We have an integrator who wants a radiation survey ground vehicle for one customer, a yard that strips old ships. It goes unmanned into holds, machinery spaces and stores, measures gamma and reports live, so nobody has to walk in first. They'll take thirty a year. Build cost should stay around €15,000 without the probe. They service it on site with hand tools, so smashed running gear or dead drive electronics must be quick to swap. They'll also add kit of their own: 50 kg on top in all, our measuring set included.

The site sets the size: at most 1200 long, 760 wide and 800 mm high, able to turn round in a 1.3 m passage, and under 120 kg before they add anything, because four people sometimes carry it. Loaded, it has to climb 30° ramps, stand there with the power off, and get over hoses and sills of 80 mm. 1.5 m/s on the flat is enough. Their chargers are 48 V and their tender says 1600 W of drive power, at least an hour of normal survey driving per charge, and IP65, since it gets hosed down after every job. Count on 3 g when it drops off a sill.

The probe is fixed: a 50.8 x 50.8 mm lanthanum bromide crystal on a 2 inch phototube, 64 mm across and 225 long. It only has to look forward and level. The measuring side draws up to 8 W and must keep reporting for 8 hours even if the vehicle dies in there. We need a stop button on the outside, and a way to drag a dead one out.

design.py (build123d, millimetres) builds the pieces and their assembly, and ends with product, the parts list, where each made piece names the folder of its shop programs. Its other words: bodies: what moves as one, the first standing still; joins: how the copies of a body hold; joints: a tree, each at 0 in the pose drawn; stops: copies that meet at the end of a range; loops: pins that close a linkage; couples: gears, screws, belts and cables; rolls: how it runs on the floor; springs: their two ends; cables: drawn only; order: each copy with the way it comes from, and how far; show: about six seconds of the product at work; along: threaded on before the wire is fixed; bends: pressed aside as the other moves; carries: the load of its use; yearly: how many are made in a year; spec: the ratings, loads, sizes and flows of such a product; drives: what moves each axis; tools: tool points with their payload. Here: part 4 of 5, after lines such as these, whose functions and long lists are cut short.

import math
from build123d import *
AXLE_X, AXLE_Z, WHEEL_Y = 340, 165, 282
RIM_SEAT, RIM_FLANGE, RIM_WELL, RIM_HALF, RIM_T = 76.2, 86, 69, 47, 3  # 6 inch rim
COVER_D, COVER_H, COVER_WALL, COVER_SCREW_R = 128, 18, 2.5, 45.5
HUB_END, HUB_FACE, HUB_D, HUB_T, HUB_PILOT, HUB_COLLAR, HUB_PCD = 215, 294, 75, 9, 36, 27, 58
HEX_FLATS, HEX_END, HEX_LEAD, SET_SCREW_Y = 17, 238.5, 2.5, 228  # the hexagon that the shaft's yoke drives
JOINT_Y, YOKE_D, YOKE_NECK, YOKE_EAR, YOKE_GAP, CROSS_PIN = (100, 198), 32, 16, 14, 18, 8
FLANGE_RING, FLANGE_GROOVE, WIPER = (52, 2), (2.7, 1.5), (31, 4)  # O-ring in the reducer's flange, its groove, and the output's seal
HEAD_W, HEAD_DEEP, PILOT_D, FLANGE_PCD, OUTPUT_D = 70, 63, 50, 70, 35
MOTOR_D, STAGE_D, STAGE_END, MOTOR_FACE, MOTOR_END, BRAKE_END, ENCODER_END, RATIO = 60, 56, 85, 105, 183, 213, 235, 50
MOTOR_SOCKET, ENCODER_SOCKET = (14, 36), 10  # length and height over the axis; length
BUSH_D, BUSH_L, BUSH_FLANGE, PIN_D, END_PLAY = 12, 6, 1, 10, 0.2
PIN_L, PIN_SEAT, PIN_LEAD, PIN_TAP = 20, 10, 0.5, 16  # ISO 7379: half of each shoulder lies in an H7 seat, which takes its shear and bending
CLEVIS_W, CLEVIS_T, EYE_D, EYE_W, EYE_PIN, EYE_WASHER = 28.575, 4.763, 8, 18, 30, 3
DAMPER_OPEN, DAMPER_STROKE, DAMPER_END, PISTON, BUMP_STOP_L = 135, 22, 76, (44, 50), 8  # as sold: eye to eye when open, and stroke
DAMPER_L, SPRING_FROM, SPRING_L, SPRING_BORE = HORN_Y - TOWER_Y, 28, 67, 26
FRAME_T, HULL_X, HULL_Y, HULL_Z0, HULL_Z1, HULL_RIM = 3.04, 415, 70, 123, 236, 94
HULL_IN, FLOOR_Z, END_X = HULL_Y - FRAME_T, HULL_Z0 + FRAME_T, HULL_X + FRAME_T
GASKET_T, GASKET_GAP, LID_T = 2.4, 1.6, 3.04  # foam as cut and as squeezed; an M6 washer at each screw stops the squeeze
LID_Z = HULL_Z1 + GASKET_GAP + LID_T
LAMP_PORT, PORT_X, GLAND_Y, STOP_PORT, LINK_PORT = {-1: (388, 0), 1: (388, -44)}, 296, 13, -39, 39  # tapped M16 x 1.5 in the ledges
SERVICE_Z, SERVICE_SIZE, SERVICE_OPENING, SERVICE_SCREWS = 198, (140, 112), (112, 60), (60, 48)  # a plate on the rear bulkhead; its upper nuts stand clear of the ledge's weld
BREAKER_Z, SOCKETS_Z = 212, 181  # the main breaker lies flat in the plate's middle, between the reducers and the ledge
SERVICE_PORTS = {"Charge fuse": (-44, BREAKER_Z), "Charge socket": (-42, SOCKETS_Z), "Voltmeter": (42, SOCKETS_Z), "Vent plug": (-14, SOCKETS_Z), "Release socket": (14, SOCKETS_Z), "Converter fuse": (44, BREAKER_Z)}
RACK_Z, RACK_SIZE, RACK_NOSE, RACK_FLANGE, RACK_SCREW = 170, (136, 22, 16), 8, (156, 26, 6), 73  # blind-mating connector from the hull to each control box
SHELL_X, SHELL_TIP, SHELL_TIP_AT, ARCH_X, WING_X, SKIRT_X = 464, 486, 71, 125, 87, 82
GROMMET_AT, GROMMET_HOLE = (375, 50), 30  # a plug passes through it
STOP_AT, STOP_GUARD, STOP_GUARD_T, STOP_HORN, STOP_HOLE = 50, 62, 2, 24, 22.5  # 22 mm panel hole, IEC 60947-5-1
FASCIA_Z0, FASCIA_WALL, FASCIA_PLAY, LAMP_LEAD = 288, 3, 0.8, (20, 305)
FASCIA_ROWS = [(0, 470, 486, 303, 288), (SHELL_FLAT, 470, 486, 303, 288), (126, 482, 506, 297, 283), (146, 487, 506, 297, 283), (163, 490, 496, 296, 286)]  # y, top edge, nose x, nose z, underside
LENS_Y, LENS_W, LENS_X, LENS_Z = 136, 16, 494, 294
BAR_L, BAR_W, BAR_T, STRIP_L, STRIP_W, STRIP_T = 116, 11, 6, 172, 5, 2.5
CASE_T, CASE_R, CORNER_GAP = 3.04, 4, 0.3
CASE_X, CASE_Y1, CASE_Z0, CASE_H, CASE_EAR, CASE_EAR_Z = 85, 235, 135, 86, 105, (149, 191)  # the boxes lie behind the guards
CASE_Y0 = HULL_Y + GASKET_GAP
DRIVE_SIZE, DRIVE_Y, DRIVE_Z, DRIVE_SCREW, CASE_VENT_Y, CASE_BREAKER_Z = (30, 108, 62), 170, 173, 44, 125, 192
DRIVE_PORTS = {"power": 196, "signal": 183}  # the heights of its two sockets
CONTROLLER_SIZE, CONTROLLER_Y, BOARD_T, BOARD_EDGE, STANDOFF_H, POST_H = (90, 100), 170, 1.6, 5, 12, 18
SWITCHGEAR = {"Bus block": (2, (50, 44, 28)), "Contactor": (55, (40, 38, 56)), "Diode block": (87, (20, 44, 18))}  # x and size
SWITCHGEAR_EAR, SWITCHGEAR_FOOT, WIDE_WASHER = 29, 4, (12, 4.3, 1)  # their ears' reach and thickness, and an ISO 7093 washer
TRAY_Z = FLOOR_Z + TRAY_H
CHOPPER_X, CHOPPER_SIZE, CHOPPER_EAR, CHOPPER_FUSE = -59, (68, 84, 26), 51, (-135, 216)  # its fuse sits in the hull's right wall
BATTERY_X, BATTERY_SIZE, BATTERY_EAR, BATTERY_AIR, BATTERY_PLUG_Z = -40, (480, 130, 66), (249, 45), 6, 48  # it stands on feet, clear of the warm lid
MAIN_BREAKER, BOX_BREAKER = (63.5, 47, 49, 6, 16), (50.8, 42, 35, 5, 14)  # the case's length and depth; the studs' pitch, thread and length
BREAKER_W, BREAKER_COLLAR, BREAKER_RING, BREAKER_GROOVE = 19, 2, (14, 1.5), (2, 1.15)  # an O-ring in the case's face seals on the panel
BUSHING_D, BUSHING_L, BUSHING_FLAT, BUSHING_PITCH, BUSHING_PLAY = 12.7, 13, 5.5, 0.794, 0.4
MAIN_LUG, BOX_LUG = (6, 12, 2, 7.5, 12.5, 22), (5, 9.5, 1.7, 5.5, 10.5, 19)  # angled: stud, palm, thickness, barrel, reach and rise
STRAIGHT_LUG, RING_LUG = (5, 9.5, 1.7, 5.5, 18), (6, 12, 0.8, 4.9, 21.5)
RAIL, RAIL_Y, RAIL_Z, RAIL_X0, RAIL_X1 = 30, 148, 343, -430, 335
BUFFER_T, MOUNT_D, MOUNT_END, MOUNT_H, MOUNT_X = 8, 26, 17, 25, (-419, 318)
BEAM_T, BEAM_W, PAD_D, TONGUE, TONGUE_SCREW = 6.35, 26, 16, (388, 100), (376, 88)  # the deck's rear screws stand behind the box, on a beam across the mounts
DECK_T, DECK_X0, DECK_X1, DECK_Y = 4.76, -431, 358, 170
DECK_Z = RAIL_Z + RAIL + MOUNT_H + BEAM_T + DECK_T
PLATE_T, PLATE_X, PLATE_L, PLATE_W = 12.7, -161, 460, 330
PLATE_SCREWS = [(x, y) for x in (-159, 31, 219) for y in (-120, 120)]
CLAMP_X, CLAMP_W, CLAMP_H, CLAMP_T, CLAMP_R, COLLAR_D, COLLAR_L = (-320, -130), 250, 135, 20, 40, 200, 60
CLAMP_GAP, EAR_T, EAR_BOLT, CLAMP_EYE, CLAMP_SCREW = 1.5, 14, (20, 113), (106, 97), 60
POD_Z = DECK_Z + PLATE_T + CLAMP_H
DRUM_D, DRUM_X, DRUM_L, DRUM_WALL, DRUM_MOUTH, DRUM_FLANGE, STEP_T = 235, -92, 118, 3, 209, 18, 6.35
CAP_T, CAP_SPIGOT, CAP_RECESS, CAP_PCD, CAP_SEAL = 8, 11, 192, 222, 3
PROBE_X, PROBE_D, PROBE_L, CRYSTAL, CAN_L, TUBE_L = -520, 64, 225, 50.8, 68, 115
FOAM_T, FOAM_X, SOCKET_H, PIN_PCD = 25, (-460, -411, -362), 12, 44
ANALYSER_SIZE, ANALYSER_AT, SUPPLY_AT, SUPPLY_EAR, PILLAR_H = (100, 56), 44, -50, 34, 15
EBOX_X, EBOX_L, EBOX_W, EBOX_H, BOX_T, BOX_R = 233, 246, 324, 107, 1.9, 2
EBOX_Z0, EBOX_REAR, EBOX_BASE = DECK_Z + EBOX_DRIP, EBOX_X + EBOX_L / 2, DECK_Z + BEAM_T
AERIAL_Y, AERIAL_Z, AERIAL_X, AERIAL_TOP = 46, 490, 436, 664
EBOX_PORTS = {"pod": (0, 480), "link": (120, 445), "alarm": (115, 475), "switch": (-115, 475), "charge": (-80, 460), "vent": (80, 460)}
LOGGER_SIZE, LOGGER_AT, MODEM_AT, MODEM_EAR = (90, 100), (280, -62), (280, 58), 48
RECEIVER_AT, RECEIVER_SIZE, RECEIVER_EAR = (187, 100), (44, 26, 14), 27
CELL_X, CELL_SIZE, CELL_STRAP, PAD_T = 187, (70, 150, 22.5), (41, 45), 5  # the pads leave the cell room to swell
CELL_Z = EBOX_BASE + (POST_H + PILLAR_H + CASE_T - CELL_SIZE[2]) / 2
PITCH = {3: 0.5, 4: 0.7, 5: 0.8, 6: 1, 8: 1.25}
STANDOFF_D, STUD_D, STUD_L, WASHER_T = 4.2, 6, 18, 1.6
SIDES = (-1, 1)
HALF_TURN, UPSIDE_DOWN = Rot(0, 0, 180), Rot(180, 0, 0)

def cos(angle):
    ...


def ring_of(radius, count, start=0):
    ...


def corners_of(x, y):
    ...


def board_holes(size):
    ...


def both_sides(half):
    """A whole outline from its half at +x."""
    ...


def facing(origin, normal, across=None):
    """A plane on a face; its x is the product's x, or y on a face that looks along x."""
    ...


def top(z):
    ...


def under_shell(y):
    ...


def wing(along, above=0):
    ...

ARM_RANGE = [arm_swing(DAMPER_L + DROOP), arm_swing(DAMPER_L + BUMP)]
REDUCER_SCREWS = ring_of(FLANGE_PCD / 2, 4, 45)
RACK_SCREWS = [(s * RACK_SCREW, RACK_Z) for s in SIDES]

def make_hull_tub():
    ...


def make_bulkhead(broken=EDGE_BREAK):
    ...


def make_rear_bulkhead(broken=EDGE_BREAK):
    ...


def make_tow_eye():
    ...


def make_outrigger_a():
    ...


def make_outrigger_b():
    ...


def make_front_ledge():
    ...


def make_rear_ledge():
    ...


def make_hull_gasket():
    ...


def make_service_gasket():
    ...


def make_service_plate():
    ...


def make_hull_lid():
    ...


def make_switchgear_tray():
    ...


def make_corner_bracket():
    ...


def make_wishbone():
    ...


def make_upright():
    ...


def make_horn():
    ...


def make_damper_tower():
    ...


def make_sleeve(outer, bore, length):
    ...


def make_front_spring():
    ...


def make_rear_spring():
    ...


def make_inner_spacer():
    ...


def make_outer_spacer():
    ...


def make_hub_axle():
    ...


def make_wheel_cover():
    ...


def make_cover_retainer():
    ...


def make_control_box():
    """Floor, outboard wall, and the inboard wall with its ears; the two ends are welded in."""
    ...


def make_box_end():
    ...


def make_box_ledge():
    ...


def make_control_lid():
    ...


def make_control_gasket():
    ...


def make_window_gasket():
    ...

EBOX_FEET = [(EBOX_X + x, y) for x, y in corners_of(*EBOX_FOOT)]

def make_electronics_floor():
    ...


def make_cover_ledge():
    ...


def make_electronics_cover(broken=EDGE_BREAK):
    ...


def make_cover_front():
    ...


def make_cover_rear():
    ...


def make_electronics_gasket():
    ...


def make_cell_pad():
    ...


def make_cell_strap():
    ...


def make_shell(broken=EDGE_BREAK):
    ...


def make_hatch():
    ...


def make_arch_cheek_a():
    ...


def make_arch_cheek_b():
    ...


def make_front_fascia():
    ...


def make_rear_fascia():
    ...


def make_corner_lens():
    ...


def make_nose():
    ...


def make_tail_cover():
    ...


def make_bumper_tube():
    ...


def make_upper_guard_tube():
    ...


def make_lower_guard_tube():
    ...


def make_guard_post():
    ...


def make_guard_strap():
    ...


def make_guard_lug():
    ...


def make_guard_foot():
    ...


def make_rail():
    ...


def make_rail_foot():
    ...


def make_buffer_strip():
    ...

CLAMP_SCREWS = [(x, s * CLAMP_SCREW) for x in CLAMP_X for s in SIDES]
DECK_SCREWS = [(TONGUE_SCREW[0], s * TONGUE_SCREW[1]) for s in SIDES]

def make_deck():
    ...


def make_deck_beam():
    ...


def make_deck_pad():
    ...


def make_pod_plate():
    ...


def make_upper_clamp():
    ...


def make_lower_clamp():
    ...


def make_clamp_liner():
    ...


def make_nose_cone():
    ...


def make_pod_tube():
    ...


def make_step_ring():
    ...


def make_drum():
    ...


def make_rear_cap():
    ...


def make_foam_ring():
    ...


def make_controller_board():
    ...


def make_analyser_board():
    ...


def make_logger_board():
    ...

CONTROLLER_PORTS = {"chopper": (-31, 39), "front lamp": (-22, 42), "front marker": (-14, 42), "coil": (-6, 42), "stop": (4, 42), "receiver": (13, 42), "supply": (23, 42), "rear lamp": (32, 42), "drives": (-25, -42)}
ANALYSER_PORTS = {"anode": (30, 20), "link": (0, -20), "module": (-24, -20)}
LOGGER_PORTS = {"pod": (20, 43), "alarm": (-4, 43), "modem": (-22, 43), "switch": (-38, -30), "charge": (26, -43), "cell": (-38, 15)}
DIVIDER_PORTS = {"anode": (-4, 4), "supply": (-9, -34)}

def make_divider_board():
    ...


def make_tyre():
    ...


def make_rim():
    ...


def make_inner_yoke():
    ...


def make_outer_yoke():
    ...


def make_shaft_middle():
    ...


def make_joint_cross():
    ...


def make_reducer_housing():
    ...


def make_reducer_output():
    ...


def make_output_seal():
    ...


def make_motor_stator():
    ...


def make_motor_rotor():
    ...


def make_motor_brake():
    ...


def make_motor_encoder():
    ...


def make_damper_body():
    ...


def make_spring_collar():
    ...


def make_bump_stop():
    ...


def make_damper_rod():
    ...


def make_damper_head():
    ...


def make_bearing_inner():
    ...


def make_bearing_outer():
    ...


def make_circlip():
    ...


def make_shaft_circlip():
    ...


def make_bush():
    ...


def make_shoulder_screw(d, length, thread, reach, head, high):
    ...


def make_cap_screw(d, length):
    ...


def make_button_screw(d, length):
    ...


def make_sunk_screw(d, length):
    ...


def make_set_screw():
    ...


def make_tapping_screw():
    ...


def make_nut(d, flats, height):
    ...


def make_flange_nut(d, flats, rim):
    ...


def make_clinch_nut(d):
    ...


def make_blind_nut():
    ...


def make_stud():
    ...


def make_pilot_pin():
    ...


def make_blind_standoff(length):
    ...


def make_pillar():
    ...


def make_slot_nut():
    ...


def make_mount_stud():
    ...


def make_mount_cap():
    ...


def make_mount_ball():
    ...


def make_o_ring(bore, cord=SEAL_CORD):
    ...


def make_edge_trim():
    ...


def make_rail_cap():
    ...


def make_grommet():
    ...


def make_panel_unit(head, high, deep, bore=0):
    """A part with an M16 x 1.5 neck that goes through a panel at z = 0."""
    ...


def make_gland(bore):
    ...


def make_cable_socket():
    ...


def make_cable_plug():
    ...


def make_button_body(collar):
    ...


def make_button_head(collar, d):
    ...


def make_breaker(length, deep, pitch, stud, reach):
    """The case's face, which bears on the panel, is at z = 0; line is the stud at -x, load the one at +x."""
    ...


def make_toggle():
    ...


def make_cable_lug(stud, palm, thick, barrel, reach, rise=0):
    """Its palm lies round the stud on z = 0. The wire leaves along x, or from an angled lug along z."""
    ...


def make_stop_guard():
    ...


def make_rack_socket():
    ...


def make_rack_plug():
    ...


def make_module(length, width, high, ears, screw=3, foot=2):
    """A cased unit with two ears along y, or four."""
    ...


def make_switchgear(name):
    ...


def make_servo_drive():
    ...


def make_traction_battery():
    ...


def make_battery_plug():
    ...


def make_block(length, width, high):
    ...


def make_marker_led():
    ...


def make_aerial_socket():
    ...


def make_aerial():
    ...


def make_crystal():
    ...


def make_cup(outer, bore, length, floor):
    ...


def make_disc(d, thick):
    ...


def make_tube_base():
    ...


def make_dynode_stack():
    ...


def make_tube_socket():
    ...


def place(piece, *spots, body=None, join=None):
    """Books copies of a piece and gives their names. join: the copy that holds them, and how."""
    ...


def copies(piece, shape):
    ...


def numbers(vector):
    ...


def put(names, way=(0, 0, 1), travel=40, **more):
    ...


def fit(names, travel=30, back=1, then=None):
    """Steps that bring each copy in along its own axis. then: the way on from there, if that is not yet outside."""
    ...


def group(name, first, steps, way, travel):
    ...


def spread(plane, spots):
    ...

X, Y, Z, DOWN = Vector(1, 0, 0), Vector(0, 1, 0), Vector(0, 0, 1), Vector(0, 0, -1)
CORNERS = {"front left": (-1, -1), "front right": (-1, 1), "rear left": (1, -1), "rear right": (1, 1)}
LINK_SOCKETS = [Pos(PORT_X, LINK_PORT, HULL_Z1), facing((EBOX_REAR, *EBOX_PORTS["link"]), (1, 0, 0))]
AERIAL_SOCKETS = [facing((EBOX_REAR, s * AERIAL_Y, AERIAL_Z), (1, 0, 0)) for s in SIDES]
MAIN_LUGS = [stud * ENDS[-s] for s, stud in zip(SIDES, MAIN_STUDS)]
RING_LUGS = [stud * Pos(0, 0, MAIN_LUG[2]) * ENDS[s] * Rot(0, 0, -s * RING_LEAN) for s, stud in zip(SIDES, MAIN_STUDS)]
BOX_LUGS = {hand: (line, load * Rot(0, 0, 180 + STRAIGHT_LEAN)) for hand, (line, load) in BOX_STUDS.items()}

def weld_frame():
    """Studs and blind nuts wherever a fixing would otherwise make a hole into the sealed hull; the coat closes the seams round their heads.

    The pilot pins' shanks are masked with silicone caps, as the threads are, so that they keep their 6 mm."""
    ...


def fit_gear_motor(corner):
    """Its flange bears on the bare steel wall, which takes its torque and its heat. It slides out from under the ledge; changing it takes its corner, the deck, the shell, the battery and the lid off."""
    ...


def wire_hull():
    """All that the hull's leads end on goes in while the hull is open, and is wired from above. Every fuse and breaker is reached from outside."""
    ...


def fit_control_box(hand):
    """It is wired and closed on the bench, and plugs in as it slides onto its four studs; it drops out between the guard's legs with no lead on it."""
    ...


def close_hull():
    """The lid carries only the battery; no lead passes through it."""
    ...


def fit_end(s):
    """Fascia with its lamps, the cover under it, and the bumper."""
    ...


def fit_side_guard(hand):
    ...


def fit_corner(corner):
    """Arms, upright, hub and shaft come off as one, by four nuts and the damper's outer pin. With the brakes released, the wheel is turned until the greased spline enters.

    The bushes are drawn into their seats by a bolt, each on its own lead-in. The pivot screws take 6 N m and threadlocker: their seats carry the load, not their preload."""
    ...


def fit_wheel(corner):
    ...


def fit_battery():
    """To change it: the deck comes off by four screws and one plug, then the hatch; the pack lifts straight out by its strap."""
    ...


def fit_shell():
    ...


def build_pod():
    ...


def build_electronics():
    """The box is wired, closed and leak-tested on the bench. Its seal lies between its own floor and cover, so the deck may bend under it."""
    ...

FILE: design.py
def fit_payload():
    under, front = DECK_Z - DECK_T, [(MOUNT_X[0], s * RAIL_Y) for s in SIDES]
    deck = place("Deck", Pos(0, 0, under))
    steps = put(place("Deck pad", *spread(top(under - BEAM_T), front), join=(deck, "glue")), DOWN) + put(place("Deck pad", *spread(top(DECK_Z), EBOX_FEET), join=(deck, "glue")))
    steps += build_electronics() + fit(place("Cap screw M5x20", *[Pos(x, y, under) * UPSIDE_DOWN for x, y in EBOX_FEET]))
    steps += put(place("Pod plate", Pos(PLATE_X, 0, DECK_Z))) + fit(place("Cap screw M5x12", *[Pos(PLATE_X + x, y, under) * UPSIDE_DOWN for x, y in PLATE_SCREWS]))
    steps += put(place("Lower clamp", *[Pos(x, 0, POD_Z) * UPSIDE_DOWN for x in CLAMP_X])) + fit(place("Cap screw M8x35", *[Pos(x, y, under) * UPSIDE_DOWN for x, y in CLAMP_SCREWS]), 45)
    steps = group("deck", deck, steps, Z, 40) + fit(place("Cap screw M6x20", *spread(top(DECK_Z), front)) + place("Cap screw M6x16", *spread(top(DECK_Z), DECK_SCREWS)))
    steps += build_pod()
    for k, x in enumerate(CLAMP_X[::-1]):
        steps += put(place("Upper clamp", Pos(x, 0, POD_Z), join=([f"Clamp liner-{k + 1}"], "clamp")), Z, 100)
    ears, grip = [(x + a, b) for x in CLAMP_X for a, b in corners_of(*EAR_BOLT)], CLAMP_GAP + EAR_T
    steps += fit(place("Washer M8", *spread(top(POD_Z + grip), ears)), 10) + fit(place("Cap screw M8x45", *spread(top(POD_Z + grip + WASHER_T), ears)), 55)
    for piece, drop in (("Washer M8", 0), ("Lock nut M8", WASHER_T)):
        for s in SIDES:
            steps += fit(place(piece, *[Pos(x, y, POD_Z - grip - drop) * UPSIDE_DOWN for x, y in ears if y * s > 0]), 16, then=Y * s * 70)
    return steps + fit(place("Aerial", *AERIAL_SOCKETS)) + fit(place("Cable plug", facing((EBOX_REAR, *EBOX_PORTS["pod"]), (1, 0, 0)), LINK_SOCKETS[1]), 14)


ORDER = [*weld_frame(), *[step for corner in CORNERS for step in fit_gear_motor(corner)], *wire_hull(), *close_hull(), *fit_end(-1), *fit_end(1), *fit_side_guard(-1), *fit_side_guard(1),
         *[step for corner in CORNERS for step in fit_corner(corner)], *fit_shell(), *fit_battery(), *[step for corner in CORNERS for step in fit_wheel(corner)], *fit_payload(),
         *fit_control_box(-1), *fit_control_box(1)]


# ---------------------------------------------------------------- cables

def cable(d, *points, finish="black rubber", radius=None):
    """A cable through corner points, each rounded to the same radius."""
    points, through = [Vector(p) for p in points], []
    ways = [(b - a).normalized() for a, b in zip(points, points[1:])]
    through.append((points[0], ways[0]))
    for corner, a, b in zip(points[1:], ways, ways[1:]):
        half, r = a.get_angle(b) / 2, radius or 3.2 * d
        back = r * math.tan(math.radians(half))
        through += [(corner - a * back, a), (corner + (b - a).normalized() * (r / cos(half) - r), (a + b).normalized()), (corner + b * back, b)]
    through.append((points[-1], ways[-1]))
    return {"d": d, "finish": finish, "through": [["frame", [round(v, 2) for v in p], numbers(way)] for p, way in through]}


PLUS, MINUS, POWER, SIGNAL, SAFETY = "red rubber", "black rubber", "orange rubber", "grey rubber", "yellow rubber"


def from_lug(seat, size, straight):
    """Where a wire leaves its lug, and its first corner, that far on."""
    _, _, _, barrel, reach, *rise = size
    return [tuple((seat * (Pos(reach, 0, rise[0] + on) if rise else Pos(reach + on, 0, barrel / 2 - 0.2))).position) for on in (0, straight)]


def hull_cables():
    """From the battery, the service plate, the motors and the ledges' sockets to the switchgear and the two rack sockets."""
    base, plug, plate, under = TRAY_Z, LID_Z + BATTERY_PLUG_Z, END_X + GASKET_GAP + LID_T, HULL_Z1 - 12
    (bus, bus_size), (contactor, contactor_size), (diodes, diodes_size) = SWITCHGEAR.values()
    block, back, roof, axis = base + bus_size[2], HULL_IN - RACK_SIZE[2], RACK_Z + RACK_SIZE[1] / 2, HULL_IN - HEAD_DEEP / 2
    (x, z), chopper, wiring = CHOPPER_FUSE, FLOOR_Z + CHOPPER_SIZE[2], plate - 14
    fuse, charge, meter, _, release, supply = SERVICE_PORTS.values()
    line, load = [from_lug(lug, MAIN_LUG, 9) for lug in MAIN_LUGS]

    def to_rack(x, hand, high):
        return [(x, hand * (back + 7), high), (x, hand * (back + 7), roof)]

    def from_battery(s, low):
        return [(BATTERY_X + BATTERY_SIZE[0] / 2 + 36, 6 * s, plug), (PORT_X, s * GLAND_Y, plug), (PORT_X, s * GLAND_Y, low)]

    def from_ledge(x, y, low=211):
        return [(x, y, under), (x, y, low)]

    runs = [cable(8, *from_battery(-1, 188.5), *line[::-1], finish=PLUS, radius=24),
            cable(8, *from_battery(1, 204.5), (240, GLAND_Y, 204.5), (160, GLAND_Y, 214), (bus + 14, GLAND_Y, 214), (bus + 14, GLAND_Y, block), finish=MINUS, radius=24),
            cable(8, *load, (322, 0, BREAKER_Z), (230, 0, BREAKER_Z), (130, -GLAND_Y, 225), (bus + 14, -GLAND_Y, 225), (bus + 14, -GLAND_Y, block), finish=PLUS, radius=24),
            cable(4, (plate - 18, *charge), (386, *charge), (386, -55, 205), (230, -55, 205), (180, -55, 222), (120, -55, 222), (bus, -18, 222), (bus, -18, block), finish=MINUS),
            cable(3, (plate - 24, *supply), (385, *supply), (350, 61, 205), (200, 61, 205), *to_rack(40, 1, 218), finish=PLUS),
            cable(3, (plate - 18, *release), (386, *release), (386, 39, 205), (335, 39, 205), (310, 24, 205), (120, 23, 205), (diodes + 3, 16, 205), (diodes + 3, 16, base + diodes_size[2]), finish=SAFETY),
            *[cable(3.5, *from_lug(ring, RING_LUG, 16), (plate - 28, s * 60, BREAKER_Z), (plate - 20, s * (supply[0] + 8), BREAKER_Z), finish=PLUS) for s, ring in zip(SIDES, RING_LUGS)],
            cable(4, (wiring, fuse[0], BREAKER_Z - 8), (wiring, charge[0], SOCKETS_Z + 8), finish=PLUS), cable(2, (wiring, supply[0], BREAKER_Z - 8), (wiring, meter[0], SOCKETS_Z + 8), finish=PLUS),
            cable(2, (wiring, meter[0] - 5.7, SOCKETS_Z + 5.7), (wiring, meter[0] - 16, SERVICE_Z), (wiring, charge[0] + 16, SERVICE_Z), (wiring, charge[0] + 5.7, SOCKETS_Z + 5.7), finish=MINUS),
            *[cable(8, (bus + bus_size[0] / 2, s * 10, block - 12), (contactor - contactor_size[0] / 2, s * 10, block - 12), finish=PLUS) for s in SIDES],
            cable(4, (bus - bus_size[0] / 2, 12, block - 7), (-62, 12, block - 7), (-100, 12, z), (x + 4, 12, z), (x + 4, HULL_Y - 24, z), finish=PLUS),
            cable(4, (x - 4, HULL_Y - 24, z), (x - 4, 6, z), (CHOPPER_X - 20, 6, z), (CHOPPER_X - 20, 6, chopper), finish=PLUS),
            cable(4, (CHOPPER_X + 20, 0, chopper), (CHOPPER_X + 20, 0, block - 7), (bus - bus_size[0] / 2, 0, block - 7), finish=MINUS),
            cable(4, (CHOPPER_X + 20, -22, chopper), (CHOPPER_X + 20, -22, RACK_Z - 4), (CHOPPER_X + 20, -back, RACK_Z - 4), finish=SAFETY),
            cable(3, (contactor - 4, -contactor_size[1] / 2, RACK_Z + 5), (contactor - 4, -back, RACK_Z + 5)),
            cable(6, (-52, -back, RACK_Z + 6), (-52, back, RACK_Z + 6), finish=SIGNAL),
            cable(4, *from_ledge(PORT_X, STOP_PORT), (140, STOP_PORT, 211), *to_rack(44, -1, 214), finish=SAFETY),
            cable(4, *from_ledge(PORT_X, LINK_PORT), (230, LINK_PORT, 211), (180, LINK_PORT, 232), (110, LINK_PORT, 232), *to_rack(28, -1, 232), finish=SIGNAL),
            cable(4, *from_ledge(*LAMP_PORT[1], 206), (345, LAMP_PORT[1][1], 206), (320, -27, 206), (230, -27, 206), (180, -27, 232), (100, -27, 232), *to_rack(36, -1, 232)),
            cable(4, *from_ledge(-LAMP_PORT[-1][0], 0), (-100, 0, 211), *to_rack(-44, -1, 219))]
    for hand in SIDES:
        runs += [cable(9, (bus - 14, 5 * hand, block), (bus - 14, 5 * hand, 209), *to_rack(-30, hand, 209), finish=POWER, radius=27),
                 cable(3, (diodes - 5, 8 * hand, base + diodes_size[2]), (diodes - 5, 8 * hand, RACK_Z + 7), (78, 28 * hand, RACK_Z + 7), (63, back * hand, RACK_Z + 7), finish=SAFETY)]
        for s in SIDES:
            socket, encoder, high = s * (AXLE_X - MOTOR_END + 5), s * (AXLE_X - ENCODER_END - ENCODER_SOCKET + 5), AXLE_Z + MOTOR_SOCKET[1]
            runs += [cable(8, (socket, axis * hand, high), (socket - s * 25, axis * hand, high), *to_rack(s * 58, hand, 207), finish=POWER, radius=24),
                     cable(5, (encoder, axis * hand, AXLE_Z), (s * 62, axis * hand, AXLE_Z), (s * 62, back * hand, AXLE_Z), finish=SIGNAL, radius=15)]
    return runs


def box_cables():
    """From each rack plug to the box's breaker, its two drives, and the controller board or the converter. The supply loops through the first drive to the second."""
    back, board, mouth = CASE_Y0 + CASE_T + RACK_SIZE[2], CASE_Z0 + STANDOFF_H + BOARD_T, CASE_X - CASE_T - DRIVE_SIZE[0] - 1
    (power, signal), high, low = DRIVE_PORTS.values(), RACK_Z + 6, RACK_Z - 7
    runs = [cable(4, (x, back, low), (x, CONTROLLER_Y - 39, low), finish=PLUS) for x in (-12, 12)]
    for port, (u, v) in CONTROLLER_PORTS.items():
        rest = [(u, v - CONTROLLER_Y, low), (-mouth + 18, -DRIVE_Y - 14, signal), (-mouth, -DRIVE_Y - 14, signal)] if port == "drives" else [(u, v - CONTROLLER_Y, low), (u, -back, low)]
        runs += [cable(4, (u, v - CONTROLLER_Y, board), *rest, finish=SIGNAL, radius=12)]
    for hand, (line, load) in BOX_LUGS.items():
        at = lambda x, y, z: (-hand * x, hand * y, z)
        hump = [(mouth, power), (38, power), (22, power + 7)]
        runs += [cable(6, at(-5, back, high), at(-5, back + 20, high), *from_lug(line, BOX_LUG, 20)[::-1], finish=PLUS),
                 cable(6, *from_lug(load, STRAIGHT_LUG, 9), at(-24, DRIVE_Y + 14, power + 13.5), at(-40, DRIVE_Y + 14, power), at(-mouth, DRIVE_Y + 14, power), finish=PLUS),
                 cable(6, at(-13, back, high), at(-13, back + 20, high), at(-13, back + 45, power), at(-13, DRIVE_Y - 4, power), at(-mouth, DRIVE_Y - 4, power), finish=MINUS),
                 cable(7, *[at(x, DRIVE_Y + 5, z) for x, z in both_sides(hump)], finish=POWER),
                 cable(4, at(-mouth, DRIVE_Y + 7, signal), at(mouth, DRIVE_Y + 7, signal), finish=SIGNAL),
                 cable(4, at(12, back, high), at(12, back + 30, signal), at(12, DRIVE_Y - 1, signal), at(mouth, DRIVE_Y - 1, signal), finish=SIGNAL)]
        for s in SIDES:
            runs += [cable(8, at(s * 21, back, high), at(s * 21, back + 35, power), at(s * 21, DRIVE_Y - 13, power), at(s * mouth, DRIVE_Y - 13, power), finish=POWER, radius=24),
                     cable(5, at(s * 32, back, high), at(s * 32, back + 30, signal), at(s * 32, DRIVE_Y - 11, signal), at(s * mouth, DRIVE_Y - 11, signal), finish=SIGNAL)]
    return runs


def outside_cables():
    """The stop buttons', the lamps' and the radio's leads, with their plugs on the ledges; the two buttons share a plug."""
    plug, bar, roof, (lamp_y, lamp_z), link = HULL_Z1 + 38, FASCIA_ROWS[0][2] - 10, under_shell(0) - FASCIA_PLAY, LAMP_LEAD, EBOX_PORTS["link"]
    (y0, z0), (y1, z1) = [wing(STOP_AT, STOP_GUARD_T - deep) for deep in (36, 52)]
    runs = [*[cable(4, (0, hand * y0, z0), (0, hand * y1, z1), (0, 175 * hand, 260), (0, 80 * hand, 300), (250, 80 * hand, 300), (PORT_X, STOP_PORT + 2.2 * hand, 300), (PORT_X, STOP_PORT + 2.2 * hand, plug), finish=SAFETY) for hand in SIDES],
            cable(5, (EBOX_REAR + 38, *link), (412, *link), (412, 100, 385), (*GROMMET_AT, 360), (*GROMMET_AT, 305), (PORT_X, LINK_PORT, 305), (PORT_X, LINK_PORT, plug))]
    for s, (x, y) in LAMP_PORT.items():
        to_notch = [(s * (x + 14), 0, 310)] if y else []
        runs += [cable(4, (s * x, y, plug), (s * x, y, 310), *to_notch, (s * 428, 0, 310), (s * 450, lamp_y, 310), (s * 463, lamp_y, lamp_z), (s * bar, lamp_y, lamp_z)),
                 cable(3, (s * bar, -lamp_y, lamp_z), (s * 456, -lamp_y, lamp_z), (s * 456, 0, lamp_z + 4), (s * (SHELL_X + 1.5), 0, lamp_z + 8), (s * (SHELL_X + 1.5), 0, roof), radius=6)]
        for hand in SIDES:
            for dz, finish in ((0.9, PLUS), (-0.9, MINUS)):
                runs += [cable(1.5, (s * bar, 1.4 * hand, lamp_z + dz), (s * 447, 1.4 * hand, lamp_z + dz), (s * 447, 100 * hand, 302 + dz), (s * 447, LENS_Y * hand, LENS_Z + dz), (s * (LENS_X - 4), LENS_Y * hand, LENS_Z + dz), finish=finish)]
    return runs


def detector_cables():
    cap, base = DRUM_X + DRUM_L, EBOX_BASE + STANDOFF_H
    logger, modem, receiver = base + BOARD_T, base + 24, base + RECEIVER_SIZE[2]
    module, coax = cap - 21, EBOX_REAR - BOX_T - 12
    (_, port), link, alarm, switch, charge, _ = EBOX_PORTS.values()

    def divider(name, x):
        u, v = DIVIDER_PORTS[name]
        return [(PROBE_X + PROBE_L + SOCKET_H + BOARD_T, u, POD_Z + v), (x, u, POD_Z + v)]

    def analyser(name, x):
        u, v = ANALYSER_PORTS[name]
        return [(x, -u, POD_Z + ANALYSER_AT + v), (cap - 1 - PILLAR_H - BOARD_T, -u, POD_Z + ANALYSER_AT + v)]

    def drop(name, z):
        return [(LOGGER_AT[0] + LOGGER_PORTS[name][0], LOGGER_AT[1] + LOGGER_PORTS[name][1], height) for height in (z, logger)]

    x = {name: LOGGER_AT[0] + at[0] for name, at in LOGGER_PORTS.items()}
    return [cable(10, (cap + CAP_T + 38, 0, POD_Z), (120, 0, POD_Z), (230, 0, POD_Z - 20), (452, 0, POD_Z + 18), (426, 0, port), (EBOX_REAR + 38, 0, port)),
            cable(3, *divider("anode", -200), *analyser("anode", -60)),
            cable(4, *divider("supply", -200), (-60, 0, POD_Z + SUPPLY_AT), (module, 0, POD_Z + SUPPLY_AT), finish=PLUS),
            cable(3, (module, 18, POD_Z + SUPPLY_AT), (-20, 18, POD_Z + SUPPLY_AT), *analyser("module", -20)),
            cable(3.5, (cap + CAP_T - 12, 0, POD_Z), (-14, 0, POD_Z), *analyser("link", -14), finish=SIGNAL),
            cable(4, (EBOX_REAR - 12, 0, port), (x["pod"], 0, port), *drop("pod", port - 16), finish=SIGNAL),
            cable(3, (EBOX_REAR - 30, *alarm), (x["alarm"], *alarm), *drop("alarm", alarm[1])),
            cable(3, (EBOX_REAR - 24, *switch), (x["switch"], *switch), *drop("switch", switch[1] - 14)),
            cable(4, (EBOX_REAR - 18, *charge), *drop("charge", charge[1]), finish=PLUS),
            cable(4, (CELL_X, -CELL_SIZE[1] / 2, CELL_Z + 8), (CELL_X, -104, CELL_Z + 8), (CELL_X, -104, 463), *drop("cell", 463), finish=PLUS),
            cable(4, (x["modem"], MODEM_AT[1] - 25, modem), (x["modem"], MODEM_AT[1] - 25, 472), *drop("modem", 472), finish=SIGNAL),
            cable(2.5, (coax, -AERIAL_Y, AERIAL_Z), (MODEM_AT[0] + 28, -AERIAL_Y, AERIAL_Z), (MODEM_AT[0] + 28, MODEM_AT[1] - 10, AERIAL_Z), (MODEM_AT[0] + 28, MODEM_AT[1] - 10, modem)),
            cable(2.5, (coax, AERIAL_Y, AERIAL_Z), (coax - 16, AERIAL_Y, AERIAL_Z), (coax - 16, RECEIVER_AT[1], AERIAL_Z), (RECEIVER_AT[0] - 12, RECEIVER_AT[1], AERIAL_Z), (RECEIVER_AT[0] - 12, RECEIVER_AT[1], receiver)),
            cable(3, (EBOX_REAR - 12, *link), (EBOX_REAR - 30, *link), (EBOX_REAR - 60, link[0], 458), (RECEIVER_AT[0] + 12, RECEIVER_AT[1], 458), (RECEIVER_AT[0] + 12, RECEIVER_AT[1], receiver), finish=SIGNAL)]


if __name__ == "__main__":
    assembly = Compound(children=[
        *copies("Hull tub", make_hull_tub()),  # Hull tub
        *copies("Bulkhead", make_bulkhead()),  # Bulkhead
        *copies("Rear bulkhead", make_rear_bulkhead()),  # Rear bulkhead
        *copies("Tow eye", make_tow_eye()),  # Tow eye
        *copies("Outrigger A", make_outrigger_a()),  # Outrigger A
        *copies("Outrigger B", make_outrigger_b()),  # Outrigger B
        *copies("Front ledge", make_front_ledge()),  # Front ledge
        *copies("Rear ledge", make_rear_ledge()),  # Rear ledge
        *copies("Hull lid", make_hull_lid()),  # Hull lid
        *copies("Service plate", make_service_plate()),  # Service plate
        *copies("Switchgear tray", make_switchgear_tray()),  # Switchgear tray
        *copies("Hull gasket", make_hull_gasket()),  # Hull gasket
        *copies("Service gasket", make_service_gasket()),  # Service gasket
        *copies("Control gasket", make_control_gasket()),  # Control gasket
        *copies("Window gasket", make_window_gasket()),  # Window gasket
        *copies("Electronics gasket", make_electronics_gasket()),  # Electronics gasket
        *copies("Cell pad", make_cell_pad()),  # Cell pad
        *copies("Foam ring", make_foam_ring()),  # Foam ring
        *copies("Corner bracket", make_corner_bracket()),  # Corner bracket
        *copies("Wishbone", make_wishbone()),  # Wishbone
        *copies("Upright", make_upright()),  # Upright
        *copies("Horn", make_horn()),  # Horn
        *copies("Damper tower", make_damper_tower()),  # Damper tower
        *copies("Front spring", make_front_spring()),  # Front spring
        *copies("Rear spring", make_rear_spring()),  # Rear spring
        *copies("Inner spacer", make_inner_spacer()),  # Inner spacer
        *copies("Outer spacer", make_outer_spacer()),  # Outer spacer
        *copies("Hub axle", make_hub_axle()),  # Hub axle
        *copies("Wheel cover", make_wheel_cover()),  # Wheel cover
        *copies("Arch cheek A", make_arch_cheek_a()),  # Arch cheek A
        *copies("Arch cheek B", make_arch_cheek_b()),  # Arch cheek B
        *copies("Front fascia", make_front_fascia()),  # Front fascia
        *copies("Rear fascia", make_rear_fascia()),  # Rear fascia
        *copies("Nose", make_nose()),  # Nose
        *copies("Tail cover", make_tail_cover()),  # Tail cover
        *copies("Cover retainer", make_cover_retainer()),  # Cover retainer
        *copies("Control box", make_control_box()),  # Control box
        *copies("Box end", make_box_end()),  # Box end
        *copies("Box ledge", make_box_ledge()),  # Box ledge
        *copies("Control lid", make_control_lid()),  # Control lid
        *copies("Cover ledge", make_cover_ledge()),  # Cover ledge
        *copies("Electronics floor", make_electronics_floor()),  # Electronics floor
        *copies("Electronics cover", make_electronics_cover()),  # Electronics cover
        *copies("Cover front", make_cover_front()),  # Cover front
        *copies("Cover rear", make_cover_rear()),  # Cover rear
        *copies("Hatch", make_hatch()),  # Hatch
        *copies("Cell strap", make_cell_strap()),  # Cell strap
        *copies("Shell", make_shell()),  # Shell
        *copies("Corner lens", make_corner_lens()),  # Corner lens
        *copies("Bumper tube", make_bumper_tube()),  # Bumper tube
        *copies("Upper guard tube", make_upper_guard_tube()),  # Upper guard tube
        *copies("Lower guard tube", make_lower_guard_tube()),  # Lower guard tube
        *copies("Guard post", make_guard_post()),  # Guard post
        *copies("Guard strap", make_guard_strap()),  # Guard strap
        *copies("Guard lug", make_guard_lug()),  # Guard lug
        *copies("Guard foot", make_guard_foot()),  # Guard foot
        *copies("Rail", make_rail()),  # Rail
        *copies("Rail foot", make_rail_foot()),  # Rail foot
        *copies("Buffer strip", make_buffer_strip()),  # Buffer strip
        *copies("Clamp liner", make_clamp_liner()),  # Clamp liner
        *copies("Deck", make_deck()),  # Deck

        *copies("Deck beam", make_deck_beam()),  # Deck beam
        *copies("Deck pad", make_deck_pad()),  # Deck pad
        *copies("Pod plate", make_pod_plate()),  # Pod plate
        *copies("Upper clamp", make_upper_clamp()),  # Upper clamp
        *copies("Lower clamp", make_lower_clamp()),  # Lower clamp
        *copies("Nose cone", make_nose_cone()),  # Nose cone
        *copies("Pod tube", make_pod_tube()),  # Pod tube
        *copies("Step ring", make_step_ring()),  # Step ring
        *copies("Drum", make_drum()),  # Drum
        *copies("Rear cap", make_rear_cap()),  # Rear cap
        *copies("Controller board", make_controller_board()),  # Controller board
        *copies("Divider board", make_divider_board()),  # Divider board
        *copies("Analyser board", make_analyser_board()),  # Analyser board
        *copies("Logger board", make_logger_board()),  # Logger board
        *copies("Tyre", make_tyre()),  # Tyre
        *copies("Rim", make_rim()),  # Rim
        *copies("Reducer housing", make_reducer_housing()),  # Reducer housing
        *copies("Reducer output", make_reducer_output()),  # Reducer output
        *copies("Output seal", make_output_seal()),  # Output seal
        *copies("Motor stator", make_motor_stator()),  # Motor stator
        *copies("Motor rotor", make_motor_rotor()),  # Motor rotor
        *copies("Motor brake", make_motor_brake()),  # Motor brake
        *copies("Motor encoder", make_motor_encoder()),  # Motor encoder
        *copies("Inner yoke", make_inner_yoke()),  # Inner yoke
        *copies("Shaft middle", make_shaft_middle()),  # Shaft middle
        *copies("Outer yoke", make_outer_yoke()),  # Outer yoke
        *copies("Joint cross", make_joint_cross()),  # Joint cross
        *copies("Damper body", make_damper_body()),  # Damper body
        *copies("Damper rod", make_damper_rod()),  # Damper rod
        *copies("Spring collar", make_spring_collar()),  # Spring collar
        *copies("Bump stop", make_bump_stop()),  # Bump stop
        *copies("Damper head", make_damper_head()),  # Damper head
        *copies("Bearing inner ring", make_bearing_inner()),  # Bearing inner ring
        *copies("Bearing outer ring", make_bearing_outer()),  # Bearing outer ring
        *copies("Circlip", make_circlip()),  # Circlip
        *copies("Shaft circlip", make_shaft_circlip()),  # Shaft circlip
        *copies("Pivot bush", make_bush()),  # Pivot bush
        *copies("Pivot screw", make_shoulder_screw(PIN_D, PIN_L, 8, 13, 16, 7)),  # Pivot screw
        *copies("Eye screw", make_shoulder_screw(EYE_D, EYE_PIN, 6, 11, 13, 5.5)),  # Eye screw
        *copies("Cap screw M5x12", make_cap_screw(5, 12)),  # Cap screw M5x12
        *copies("Cap screw M5x20", make_cap_screw(5, 20)),  # Cap screw M5x20
        *copies("Cap screw M6x12", make_cap_screw(6, 12)),  # Cap screw M6x12
        *copies("Cap screw M6x16", make_cap_screw(6, 16)),  # Cap screw M6x16
        *copies("Cap screw M6x20", make_cap_screw(6, 20)),  # Cap screw M6x20
        *copies("Cap screw M6x35", make_cap_screw(6, 35)),  # Cap screw M6x35
        *copies("Cap screw M8x12", make_cap_screw(8, 12)),  # Cap screw M8x12
        *copies("Cap screw M8x35", make_cap_screw(8, 35)),  # Cap screw M8x35
        *copies("Cap screw M8x45", make_cap_screw(8, 45)),  # Cap screw M8x45
        *copies("Set screw M6x8", make_set_screw()),  # Set screw M6x8
        *copies("Button screw M3x6", make_button_screw(3, 6)),  # Button screw M3x6
        *copies("Button screw M3x25", make_button_screw(3, 25)),  # Button screw M3x25
        *copies("Button screw M4x8", make_button_screw(4, 8)),  # Button screw M4x8
        *copies("Button screw M4x10", make_button_screw(4, 10)),  # Button screw M4x10
        *copies("Button screw M4x16", make_button_screw(4, 16)),  # Button screw M4x16
        *copies("Button screw M5x12", make_button_screw(5, 12)),  # Button screw M5x12
        *copies("Button screw M5x14", make_button_screw(5, 14)),  # Button screw M5x14
        *copies("Button screw M6x12", make_button_screw(6, 12)),  # Button screw M6x12
        *copies("Sunk screw M3x8", make_sunk_screw(3, 8)),  # Sunk screw M3x8
        *copies("Sunk screw M6x16", make_sunk_screw(6, 16)),  # Sunk screw M6x16
        *copies("Tapping screw", make_tapping_screw()),  # Tapping screw
        *copies("Lock nut M6", make_nut(6, 10, 7)),  # Lock nut M6
        *copies("Lock nut M8", make_nut(8, 13, 9)),  # Lock nut M8
        *copies("Flange nut M5", make_flange_nut(5, 8, 11.8)),  # Flange nut M5
        *copies("Flange nut M6", make_flange_nut(6, 10, 14.2)),  # Flange nut M6
        *copies("Wide washer M4", make_sleeve(*WIDE_WASHER)),  # Wide washer M4
        *copies("Washer M6", make_sleeve(12, 6.4, WASHER_T)),  # Washer M6
        *copies("Washer M8", make_sleeve(16, 8.4, WASHER_T)),  # Washer M8
        *copies("Clinch nut M4", make_clinch_nut(4)),  # Clinch nut M4
        *copies("Clinch nut M5", make_clinch_nut(5)),  # Clinch nut M5
        *copies("Clinch nut M6", make_clinch_nut(6)),  # Clinch nut M6
        *copies("Clinch stud M6", make_stud()),  # Clinch stud M6
        *copies("Pilot pin", make_pilot_pin()),  # Pilot pin
        *copies("Blind standoff M3x12", make_blind_standoff(STANDOFF_H)),  # Blind standoff M3x12
        *copies("Blind standoff M3x18", make_blind_standoff(POST_H)),  # Blind standoff M3x18
        *copies("Blind nut M5", make_blind_nut()),  # Blind nut M5
        *copies("Thick washer M6", make_sleeve(17, 6.4, EYE_WASHER)),  # Thick washer M6
        *copies("Sealing screw M4x8", make_button_screw(4, 8)),  # Sealing screw M4x8
        *copies("Sealing screw M3x8", make_sunk_screw(3, 8)),  # Sealing screw M3x8
        *copies("Sealing screw M6x12", make_cap_screw(6, 12)),  # Sealing screw M6x12
        *copies("Pillar", make_pillar()),  # Pillar
        *copies("Slot nut", make_slot_nut()),  # Slot nut
        *copies("Mount stud", make_mount_stud()),  # Mount stud
        *copies("Mount ball", make_mount_ball()),  # Mount ball
        *copies("Mount cap", make_mount_cap()),  # Mount cap
        *copies("Cone seal", make_o_ring(167)),  # Cone seal
        *copies("Cap seal", make_o_ring(203.4)),  # Cap seal
        *copies("Flange seal", make_o_ring(*FLANGE_RING)),  # Flange seal
        *copies("Grommet", make_grommet()),  # Grommet
        *copies("Edge trim", make_edge_trim()),  # Edge trim
        *copies("Rail cap", make_rail_cap()),  # Rail cap
        *copies("Power gland", make_gland(8)),  # Power gland
        *copies("Vent plug", make_panel_unit(20, 7, 9)),  # Vent plug
        *copies("Panel nut", make_nut(16, 19, 4)),  # Panel nut
        *copies("Voltmeter", make_panel_unit(24, 6, 20)),  # Voltmeter
        *copies("Charge socket", make_panel_unit(22, 12, 18)),  # Charge socket
        *copies("Release socket", make_panel_unit(20, 9, 18)),  # Release socket
        *copies("Charge fuse", make_panel_unit(20, 12, 24)),  # Charge fuse
        *copies("Converter fuse", make_panel_unit(20, 12, 24)),  # Converter fuse
        *copies("Chopper fuse", make_panel_unit(20, 12, 24)),  # Chopper fuse
        *copies("Box breaker", make_breaker(*BOX_BREAKER)),  # Box breaker
        *copies("Box breaker head", make_toggle()),  # Box breaker head
        *copies("Cell charge socket", make_panel_unit(20, 9, 18)),  # Cell charge socket
        *copies("Alarm", make_panel_unit(22, 14, 30)),  # Alarm
        *copies("Power switch", make_panel_unit(18, 3, 24)),  # Power switch
        *copies("Cable socket", make_cable_socket()),  # Cable socket
        *copies("Cable plug", make_cable_plug()),  # Cable plug
        *copies("Rack socket", make_rack_socket()),  # Rack socket
        *copies("Rack plug", make_rack_plug()),  # Rack plug
        *copies("Battery plug", make_battery_plug()),  # Battery plug
        *copies("Stop guard", make_stop_guard()),  # Stop guard
        *copies("Stop button body", make_button_body(3)),  # Stop button body
        *copies("Stop button head", make_button_head(3, 30)),  # Stop button head
        *copies("Breaker body", make_breaker(*MAIN_BREAKER)),  # Breaker body
        *copies("Breaker head", make_toggle()),  # Breaker head
        *copies("Breaker nut", make_nut(BUSHING_D, 14.3, 3)),  # Breaker nut
        *copies("Breaker seal", make_o_ring(*BREAKER_RING)),  # Breaker seal
        *copies("Main lug", make_cable_lug(*MAIN_LUG)),  # Main lug
        *copies("Box lug", make_cable_lug(*BOX_LUG)),  # Box lug
        *copies("Straight lug", make_cable_lug(*STRAIGHT_LUG)),  # Straight lug
        *copies("Ring terminal", make_cable_lug(*RING_LUG)),  # Ring terminal
        *copies("Button nut", make_nut(22, 26, 5)),  # Button nut
        *copies("Diode block", make_switchgear("Diode block")),  # Diode block
        *copies("Brake chopper", make_module(*CHOPPER_SIZE, [(0, s * CHOPPER_EAR) for s in SIDES], 6)),  # Brake chopper
        *copies("Contactor", make_switchgear("Contactor")),  # Contactor
        *copies("Bus block", make_switchgear("Bus block")),  # Bus block
        *copies("Converter", make_module(66, 78, 30, board_holes(CONTROLLER_SIZE))),  # Converter
        *copies("Servo drive", make_servo_drive()),  # Servo drive
        *copies("Traction battery", make_traction_battery()),  # Traction battery
        *copies("Radio receiver", make_module(*RECEIVER_SIZE, [(s * RECEIVER_EAR, 0) for s in SIDES])),  # Radio receiver
        *copies("Lamp bar", make_block(BAR_L, BAR_W, BAR_T)),  # Lamp bar
        *copies("Marker strip", make_block(STRIP_L, STRIP_W, STRIP_T)),  # Marker strip
        *copies("Marker LED", make_marker_led()),  # Marker LED
        *copies("Detector battery", make_block(*CELL_SIZE)),  # Detector battery
        *copies("Modem", make_module(80, 80, 24, [(0, s * MODEM_EAR) for s in SIDES])),  # Modem
        *copies("High-voltage module", make_module(52, 36, 20, [(s * SUPPLY_EAR, 0) for s in SIDES])),  # High-voltage module
        *copies("Aerial socket", make_aerial_socket()),  # Aerial socket
        *copies("Aerial nut", make_nut(6.35, 8, 2)),  # Aerial nut
        *copies("Aerial", make_aerial()),  # Aerial
        *copies("Crystal can", make_cup(PROBE_D, 61, CAN_L, 1.5)),  # Crystal can
        *copies("Crystal spring", make_sleeve(56, 48, 4)),  # Crystal spring
        *copies("Pressure plate", make_disc(60.8, 2)),  # Pressure plate
        *copies("Crystal boot", make_cup(61, CRYSTAL, CRYSTAL + 3, 3)),  # Crystal boot
        *copies("Crystal", make_crystal()),  # Crystal
        *copies("Crystal window", make_disc(61, CAN_L - CRYSTAL - 10.5)),  # Crystal window
        *copies("Optical pad", make_disc(52, 2)),  # Optical pad
        *copies("Magnetic shield", make_sleeve(PROBE_D, PROBE_D - 2, TUBE_L + 32)),  # Magnetic shield
        *copies("Photomultiplier", make_cup(52, 48, TUBE_L, 2)),  # Photomultiplier
        *copies("Tube base", make_tube_base()),  # Tube base
        *copies("Dynode stack", make_dynode_stack()),  # Dynode stack
        *copies("Tube socket", make_tube_socket()),  # Tube socket
    ])


def made(name, material, finish, **more):
    return {"folder": name.lower().replace(" ", "_"), "material": material, "finish": finish, **more}


def bought(name, material, finish, grams, **more):
    return {"bought": name, "material": material, "finish": finish, "grams": grams, **more}


def male(d, start, stop, pitch=None):
    return {"male": True, "d": d, "pitch": pitch or PITCH[d], "from": numbers(start), "to": numbers(stop)}


def female(*sizes):
    return {**male(*sizes), "male": False}


def breaker_threads(length, deep, pitch, stud, reach):
    studs = [male(stud, (s * pitch / 2, 0, -deep - BREAKER_COLLAR), (s * pitch / 2, 0, -deep - reach)) for s in SIDES]
    return [male(BUSHING_D, (0, 0, 0), (0, 0, BUSHING_L), BUSHING_PITCH), *studs]


def run(angle, seconds, bump=None):
    return {"move": {**{f"{corner} drive": -angle for corner in CORNERS}, **{f"{corner} lower arm": ARM_RANGE[1] * (corner == bump) for corner in CORNERS}}, "seconds": seconds}


STEEL, SHEET, ALLOY, STAINLESS = "mild steel S235", "aluminium 5052-H32", "aluminium 6061-T6", "stainless steel 304"
FRAME_PAINT, DARK_ANODISED, LIGHT_GREY = "#252628 paint", "#38393c anodised", "#c4c4c6 paint"
WHEEL = "pneumatic wheel 13 x 5.00-6, tubeless tyre on a steel rim, 130 kg"
GEAR_MOTOR = "servo gear motor 48 V 400 W, 3000 rpm rated and 6000 at most, 60 frame, 2500-line encoder, thermistor, 24 V holding brake 1.3 N m, right-angle planetary reducer 50:1 for 60 N m, sealed hollow output with a hardened ISO 14 spline 25"
SHAFT = "double universal joint shaft 32 mm, sealed needle joints, 100 N m, with a hardened slip stub of ISO 14 spline 25, and a 17 hexagon bore with a set screw's hole"
DAMPER = f"hydraulic coil-over damper, {DAMPER_OPEN} mm eye to eye when open, {DAMPER_STROKE} mm stroke, with its own end stops and a threaded spring collar"
MOUNT = "fail-safe rubber ball mount 26 x 25, interlocked steel ends with an M6 stud and a tapped hole, 400 N standing and 1600 N shock"
RACK = "blind-mating rack {}, keyed, 4 contacts of 40 A, 6 of 25 A and 56 of 3 A, 100 V"
RACK_THREADS = [female(3, (x, 0, 0), (x, 0, -RACK_FLANGE[2])) for x, _ in RACK_SCREWS]
STOP = "compact emergency stop button 22 mm, low 30 mm head, twist release, 2 NC, IP65, with a potted lead"
BREAKER = "hydraulic-magnetic DC breaker {} A 80 V, one pole, M{} studs, sealed toggle on a 1/2-32 bushing, IP67"
MAIN_BREAKER_NAME, BOX_BREAKER_NAME = BREAKER.format(80, MAIN_BREAKER[3]), BREAKER.format(40, BOX_BREAKER[3])
PROBE = "scintillation probe: lanthanum bromide crystal 50.8 x 50.8 on a 2 inch ten-stage photomultiplier, with its B14A socket"

product = {
    "name": "Radiation survey ground vehicle",
    "yearly": 30,
    "pieces": {  # screws and panel parts are sold with a locking patch or a sealing ring that their names and shapes leave out
        "Hull tub": made("Hull tub", STEEL, FRAME_PAINT),
        "Bulkhead": made("Bulkhead", STEEL, FRAME_PAINT),
        "Rear bulkhead": made("Rear bulkhead", STEEL, FRAME_PAINT),
        "Tow eye": made("Tow eye", STEEL, FRAME_PAINT),
        "Outrigger A": made("Outrigger A", STEEL, FRAME_PAINT),
        "Outrigger B": made("Outrigger B", STEEL, FRAME_PAINT),
        "Front ledge": made("Front ledge", STEEL, FRAME_PAINT),
        "Rear ledge": made("Rear ledge", STEEL, FRAME_PAINT),
        "Hull lid": made("Hull lid", SHEET, FRAME_PAINT),
        "Service plate": made("Service plate", SHEET, FRAME_PAINT),
        "Switchgear tray": made("Switchgear tray", SHEET, "aluminium"),
        "Hull gasket": made("Hull gasket", "foam", "black foam"),
        "Service gasket": made("Service gasket", "foam", "black foam"),
        "Control gasket": made("Control gasket", "foam", "black foam"),
        "Window gasket": made("Window gasket", "foam", "black foam"),
        "Electronics gasket": made("Electronics gasket", "foam", "black foam"),
        "Cell pad": made("Cell pad", "foam", "black foam"),
        "Foam ring": made("Foam ring", "foam", "black foam"),
        "Corner bracket": made("Corner bracket", ALLOY, DARK_ANODISED),
        "Wishbone": made("Wishbone", ALLOY, DARK_ANODISED),
        "Upright": made("Upright", ALLOY, DARK_ANODISED),
        "Horn": made("Horn", ALLOY, DARK_ANODISED),
        "Damper tower": made("Damper tower", ALLOY, DARK_ANODISED),
        "Front spring": made("Front spring", "spring steel", "#b3232b paint"),
        "Rear spring": made("Rear spring", "spring steel", "#b3232b paint"),
        "Inner spacer": made("Inner spacer", "free-cutting steel 11SMnPb30", "blackened steel"),
        "Outer spacer": made("Outer spacer", "free-cutting steel 11SMnPb30", "blackened steel"),
        "Hub axle": made("Hub axle", "alloy steel 42CrMo4", "blackened steel"),
        "Wheel cover": made("Wheel cover", "PA12", "#3a3b3d plastic"),
        "Arch cheek A": made("Arch cheek A", "PA12", "#1f2022 plastic"),
        "Arch cheek B": made("Arch cheek B", "PA12", "#1f2022 plastic"),
        "Front fascia": made("Front fascia", "PA12", "#3a3b3d plastic"),
        "Rear fascia": made("Rear fascia", "PA12", "#3a3b3d plastic"),
        "Nose": made("Nose", "PA12", "#3a3b3d plastic"),
        "Tail cover": made("Tail cover", "PA12", "#3a3b3d plastic"),
        "Cover retainer": made("Cover retainer", SHEET, "#d8585c paint"),
        "Control box": made("Control box", SHEET, LIGHT_GREY),
        "Box end": made("Box end", SHEET, LIGHT_GREY),
        "Box ledge": made("Box ledge", SHEET, LIGHT_GREY),
        "Control lid": made("Control lid", SHEET, LIGHT_GREY),
        "Cover ledge": made("Cover ledge", SHEET, LIGHT_GREY),
        "Electronics floor": made("Electronics floor", SHEET, LIGHT_GREY),
        "Electronics cover": made("Electronics cover", SHEET, LIGHT_GREY),
        "Cover front": made("Cover front", SHEET, LIGHT_GREY),
        "Cover rear": made("Cover rear", SHEET, LIGHT_GREY),
        "Hatch": made("Hatch", SHEET, LIGHT_GREY),
        "Cell strap": made("Cell strap", SHEET, "aluminium"),
        "Shell": made("Shell", SHEET, "#f4f4f4 paint"),
        "Corner lens": made("Corner lens", "resin", "#c8383e plastic"),  # translucent red
        "Bumper tube": made("Bumper tube", STAINLESS, "stainless steel"),
        "Upper guard tube": made("Upper guard tube", STAINLESS, "stainless steel"),
        "Lower guard tube": made("Lower guard tube", STAINLESS, "stainless steel"),
        "Guard post": made("Guard post", STAINLESS, "stainless steel"),
        "Guard strap": made("Guard strap", STAINLESS, "stainless steel"),
        "Guard lug": made("Guard lug", STAINLESS, "stainless steel"),
        "Guard foot": made("Guard foot", STAINLESS, "stainless steel"),
        "Rail": made("Rail", "aluminium 6063-T6", "#77797c anodised"),
        "Rail foot": made("Rail foot", ALLOY, "#e8e8e8 paint"),
        "Buffer strip": made("Buffer strip", "rubber EPDM", "black rubber"),
        "Clamp liner": made("Clamp liner", "rubber EPDM", "black rubber"),
        "Deck": made("Deck", ALLOY, "#dcdcdc paint"),
        "Deck beam": made("Deck beam", ALLOY, FRAME_PAINT),
        "Deck pad": made("Deck pad", ALLOY, FRAME_PAINT),
        "Pod plate": made("Pod plate", ALLOY, "#dcdcdc paint"),
        "Upper clamp": made("Upper clamp", ALLOY, "#dcbc1c paint"),
        "Lower clamp": made("Lower clamp", ALLOY, "#dcbc1c paint"),
        "Nose cone": made("Nose cone", ALLOY, "aluminium"),
        "Pod tube": made("Pod tube", ALLOY, "#44474e paint"),
        "Step ring": made("Step ring", ALLOY, "#44474e paint"),
        "Drum": made("Drum", ALLOY, "#44474e paint"),
        "Rear cap": made("Rear cap", ALLOY, "#161618 anodised"),
        "Controller board": made("Controller board", "FR4", "green plastic"),
        "Divider board": made("Divider board", "FR4", "green plastic"),
        "Analyser board": made("Analyser board", "FR4", "green plastic"),
        "Logger board": made("Logger board", "FR4", "green plastic"),
        "Tyre": bought(WHEEL, "rubber", "#38393a rubber", 2100),
        "Rim": bought(WHEEL, "steel", "#66676a paint", 1150, threads=[female(3, (x, y, HUB_FACE - WHEEL_Y + RIM_T), (x, y, HUB_FACE - WHEEL_Y - 4)) for x, y in ring_of(COVER_SCREW_R, 3, 270)]),  # the wheel's maker welds on the three nuts to order
        "Reducer housing": bought(GEAR_MOTOR, "aluminium", "aluminium", 1500, threads=[female(6, (x, y, 0), (x, y, -12)) for x, y in REDUCER_SCREWS]),
        "Reducer output": bought(GEAR_MOTOR, "steel", "steel", 315),
        "Output seal": bought(GEAR_MOTOR, "rubber NBR", "black rubber", 1.2),
        "Motor stator": bought(GEAR_MOTOR, "steel", "black paint", 900),
        "Motor rotor": bought(GEAR_MOTOR, "steel", "steel", 480),
        "Motor brake": bought(GEAR_MOTOR, "steel", "zinc steel", 380),
        "Motor encoder": bought(GEAR_MOTOR, "PA6", "black plastic", 70),
        "Inner yoke": bought(SHAFT, "steel", "zinc steel", 280),
        "Shaft middle": bought(SHAFT, "steel", "zinc steel", 290),
        "Outer yoke": bought(SHAFT, "steel", "zinc steel", 130, threads=[female(6, (YOKE_D / 2, 0, SET_SCREW_Y), (HEX_FLATS / 2, 0, SET_SCREW_Y))]),
        "Joint cross": bought(SHAFT, "steel", "zinc steel", 30),
        "Damper body": bought(DAMPER, "aluminium", "#7a2a2e paint", 95, threads=[male(22, (0, 0, SPRING_FROM - 12), (0, 0, SPRING_FROM + 10), 1)]),
        "Damper rod": bought(DAMPER, "steel", "chrome", 35, threads=[male(8, (0, 0, DAMPER_L - 18), (0, 0, SPRING_FROM + SPRING_L - 5))]),
        "Spring collar": bought(DAMPER, "aluminium", "#7a2a2e paint", 15, threads=[female(22, (0, 0, SPRING_FROM - 6), (0, 0, SPRING_FROM + 4), 1)]),
        "Bump stop": bought("polyurethane bump stop for an 8 mm damper rod, 1500 N at half its height", "TPU", "black rubber", 2.2, flexible=True),
        "Damper head": bought("damper eye M8 with spring seat, 8 mm bush", "aluminium", "#c8383e paint", 40, threads=[female(8, (0, 0, SPRING_FROM + SPRING_L - 3), (0, 0, DAMPER_L - 17))]),
        "Bearing inner ring": {"bought": "BEARING 6204"},  # sealed on both sides, 2RS
        "Bearing outer ring": {"bought": "BEARING 6204"},
        "Circlip": bought("bore circlip DIN 472 47 x 1.75, groove 49.5 x 1.85", "spring steel", "blackened steel", 6.5, flexible=True),
        "Shaft circlip": bought("shaft circlip DIN 471 20 x 1.2, groove 19 x 1.3", "spring steel", "blackened steel", 1.3, flexible=True),
        "Pivot bush": bought("flanged composite bush 10 x 12 x 7, flange 18", "mild steel strip with sintered bronze and PTFE lining", "tin-plated steel", 2.8),
        "Pivot screw": bought("shoulder screw 10 x 20, M8, ISO 7379, 12.9, zinc flake ISO 10683", "alloy steel 12.9", "zinc steel", 26.6, threads=[male(8, (0, 0, -2.8), (0, 0, -13))]),
        "Eye screw": bought("shoulder screw 8 x 30, M6, ISO 7379, 12.9, zinc flake ISO 10683", "alloy steel 12.9", "zinc steel", 19, threads=[male(6, (0, 0, -2.8), (0, 0, -11))]),
        "Cap screw M5x12": {"bought": "ISO4762 M5x12", "finish": "zinc steel"},
        "Cap screw M5x20": {"bought": "ISO4762 M5x20", "finish": "zinc steel"},
        "Cap screw M6x12": {"bought": "ISO4762 M6x12", "finish": "zinc steel"},
        "Cap screw M6x16": {"bought": "ISO4762 M6x16", "finish": "zinc steel"},
        "Cap screw M6x20": {"bought": "ISO4762 M6x20", "finish": "zinc steel"},
        "Cap screw M6x35": {"bought": "ISO4762 M6x35", "finish": "zinc steel"},
        "Cap screw M8x12": {"bought": "ISO4762 M8x12", "finish": "zinc steel"},
        "Cap screw M8x35": {"bought": "ISO4762 M8x35", "finish": "zinc steel"},
        "Cap screw M8x45": {"bought": "ISO4762 M8x45", "finish": "zinc steel"},
        "Set screw M6x8": {"bought": "ISO4026 M6x8", "finish": "zinc steel"},
        "Button screw M3x6": {"bought": "ISO7380 M3x6", "finish": "zinc steel"},
        "Button screw M3x25": {"bought": "ISO7380 M3x25", "finish": "zinc steel"},
        "Button screw M4x8": {"bought": "ISO7380 M4x8", "finish": "zinc steel"},
        "Button screw M4x10": {"bought": "ISO7380 M4x10", "finish": "zinc steel"},
        "Button screw M4x16": {"bought": "ISO7380 M4x16", "finish": "zinc steel"},
        "Button screw M5x12": {"bought": "ISO7380 M5x12", "finish": "zinc steel"},
        "Button screw M5x14": {"bought": "ISO7380 M5x14", "finish": "zinc steel"},
        "Button screw M6x12": {"bought": "ISO7380 M6x12", "finish": "zinc steel"},
        "Sunk screw M3x8": {"bought": "ISO10642 M3x8", "finish": "zinc steel"},
        "Sunk screw M6x16": {"bought": "ISO10642 M6x16", "finish": "zinc steel"},
        "Tapping screw": {"bought": "TAPPING 4.2x13"},
        "Lock nut M6": {"bought": "ISO7040 M6"},
        "Lock nut M8": {"bought": "ISO7040 M8"},
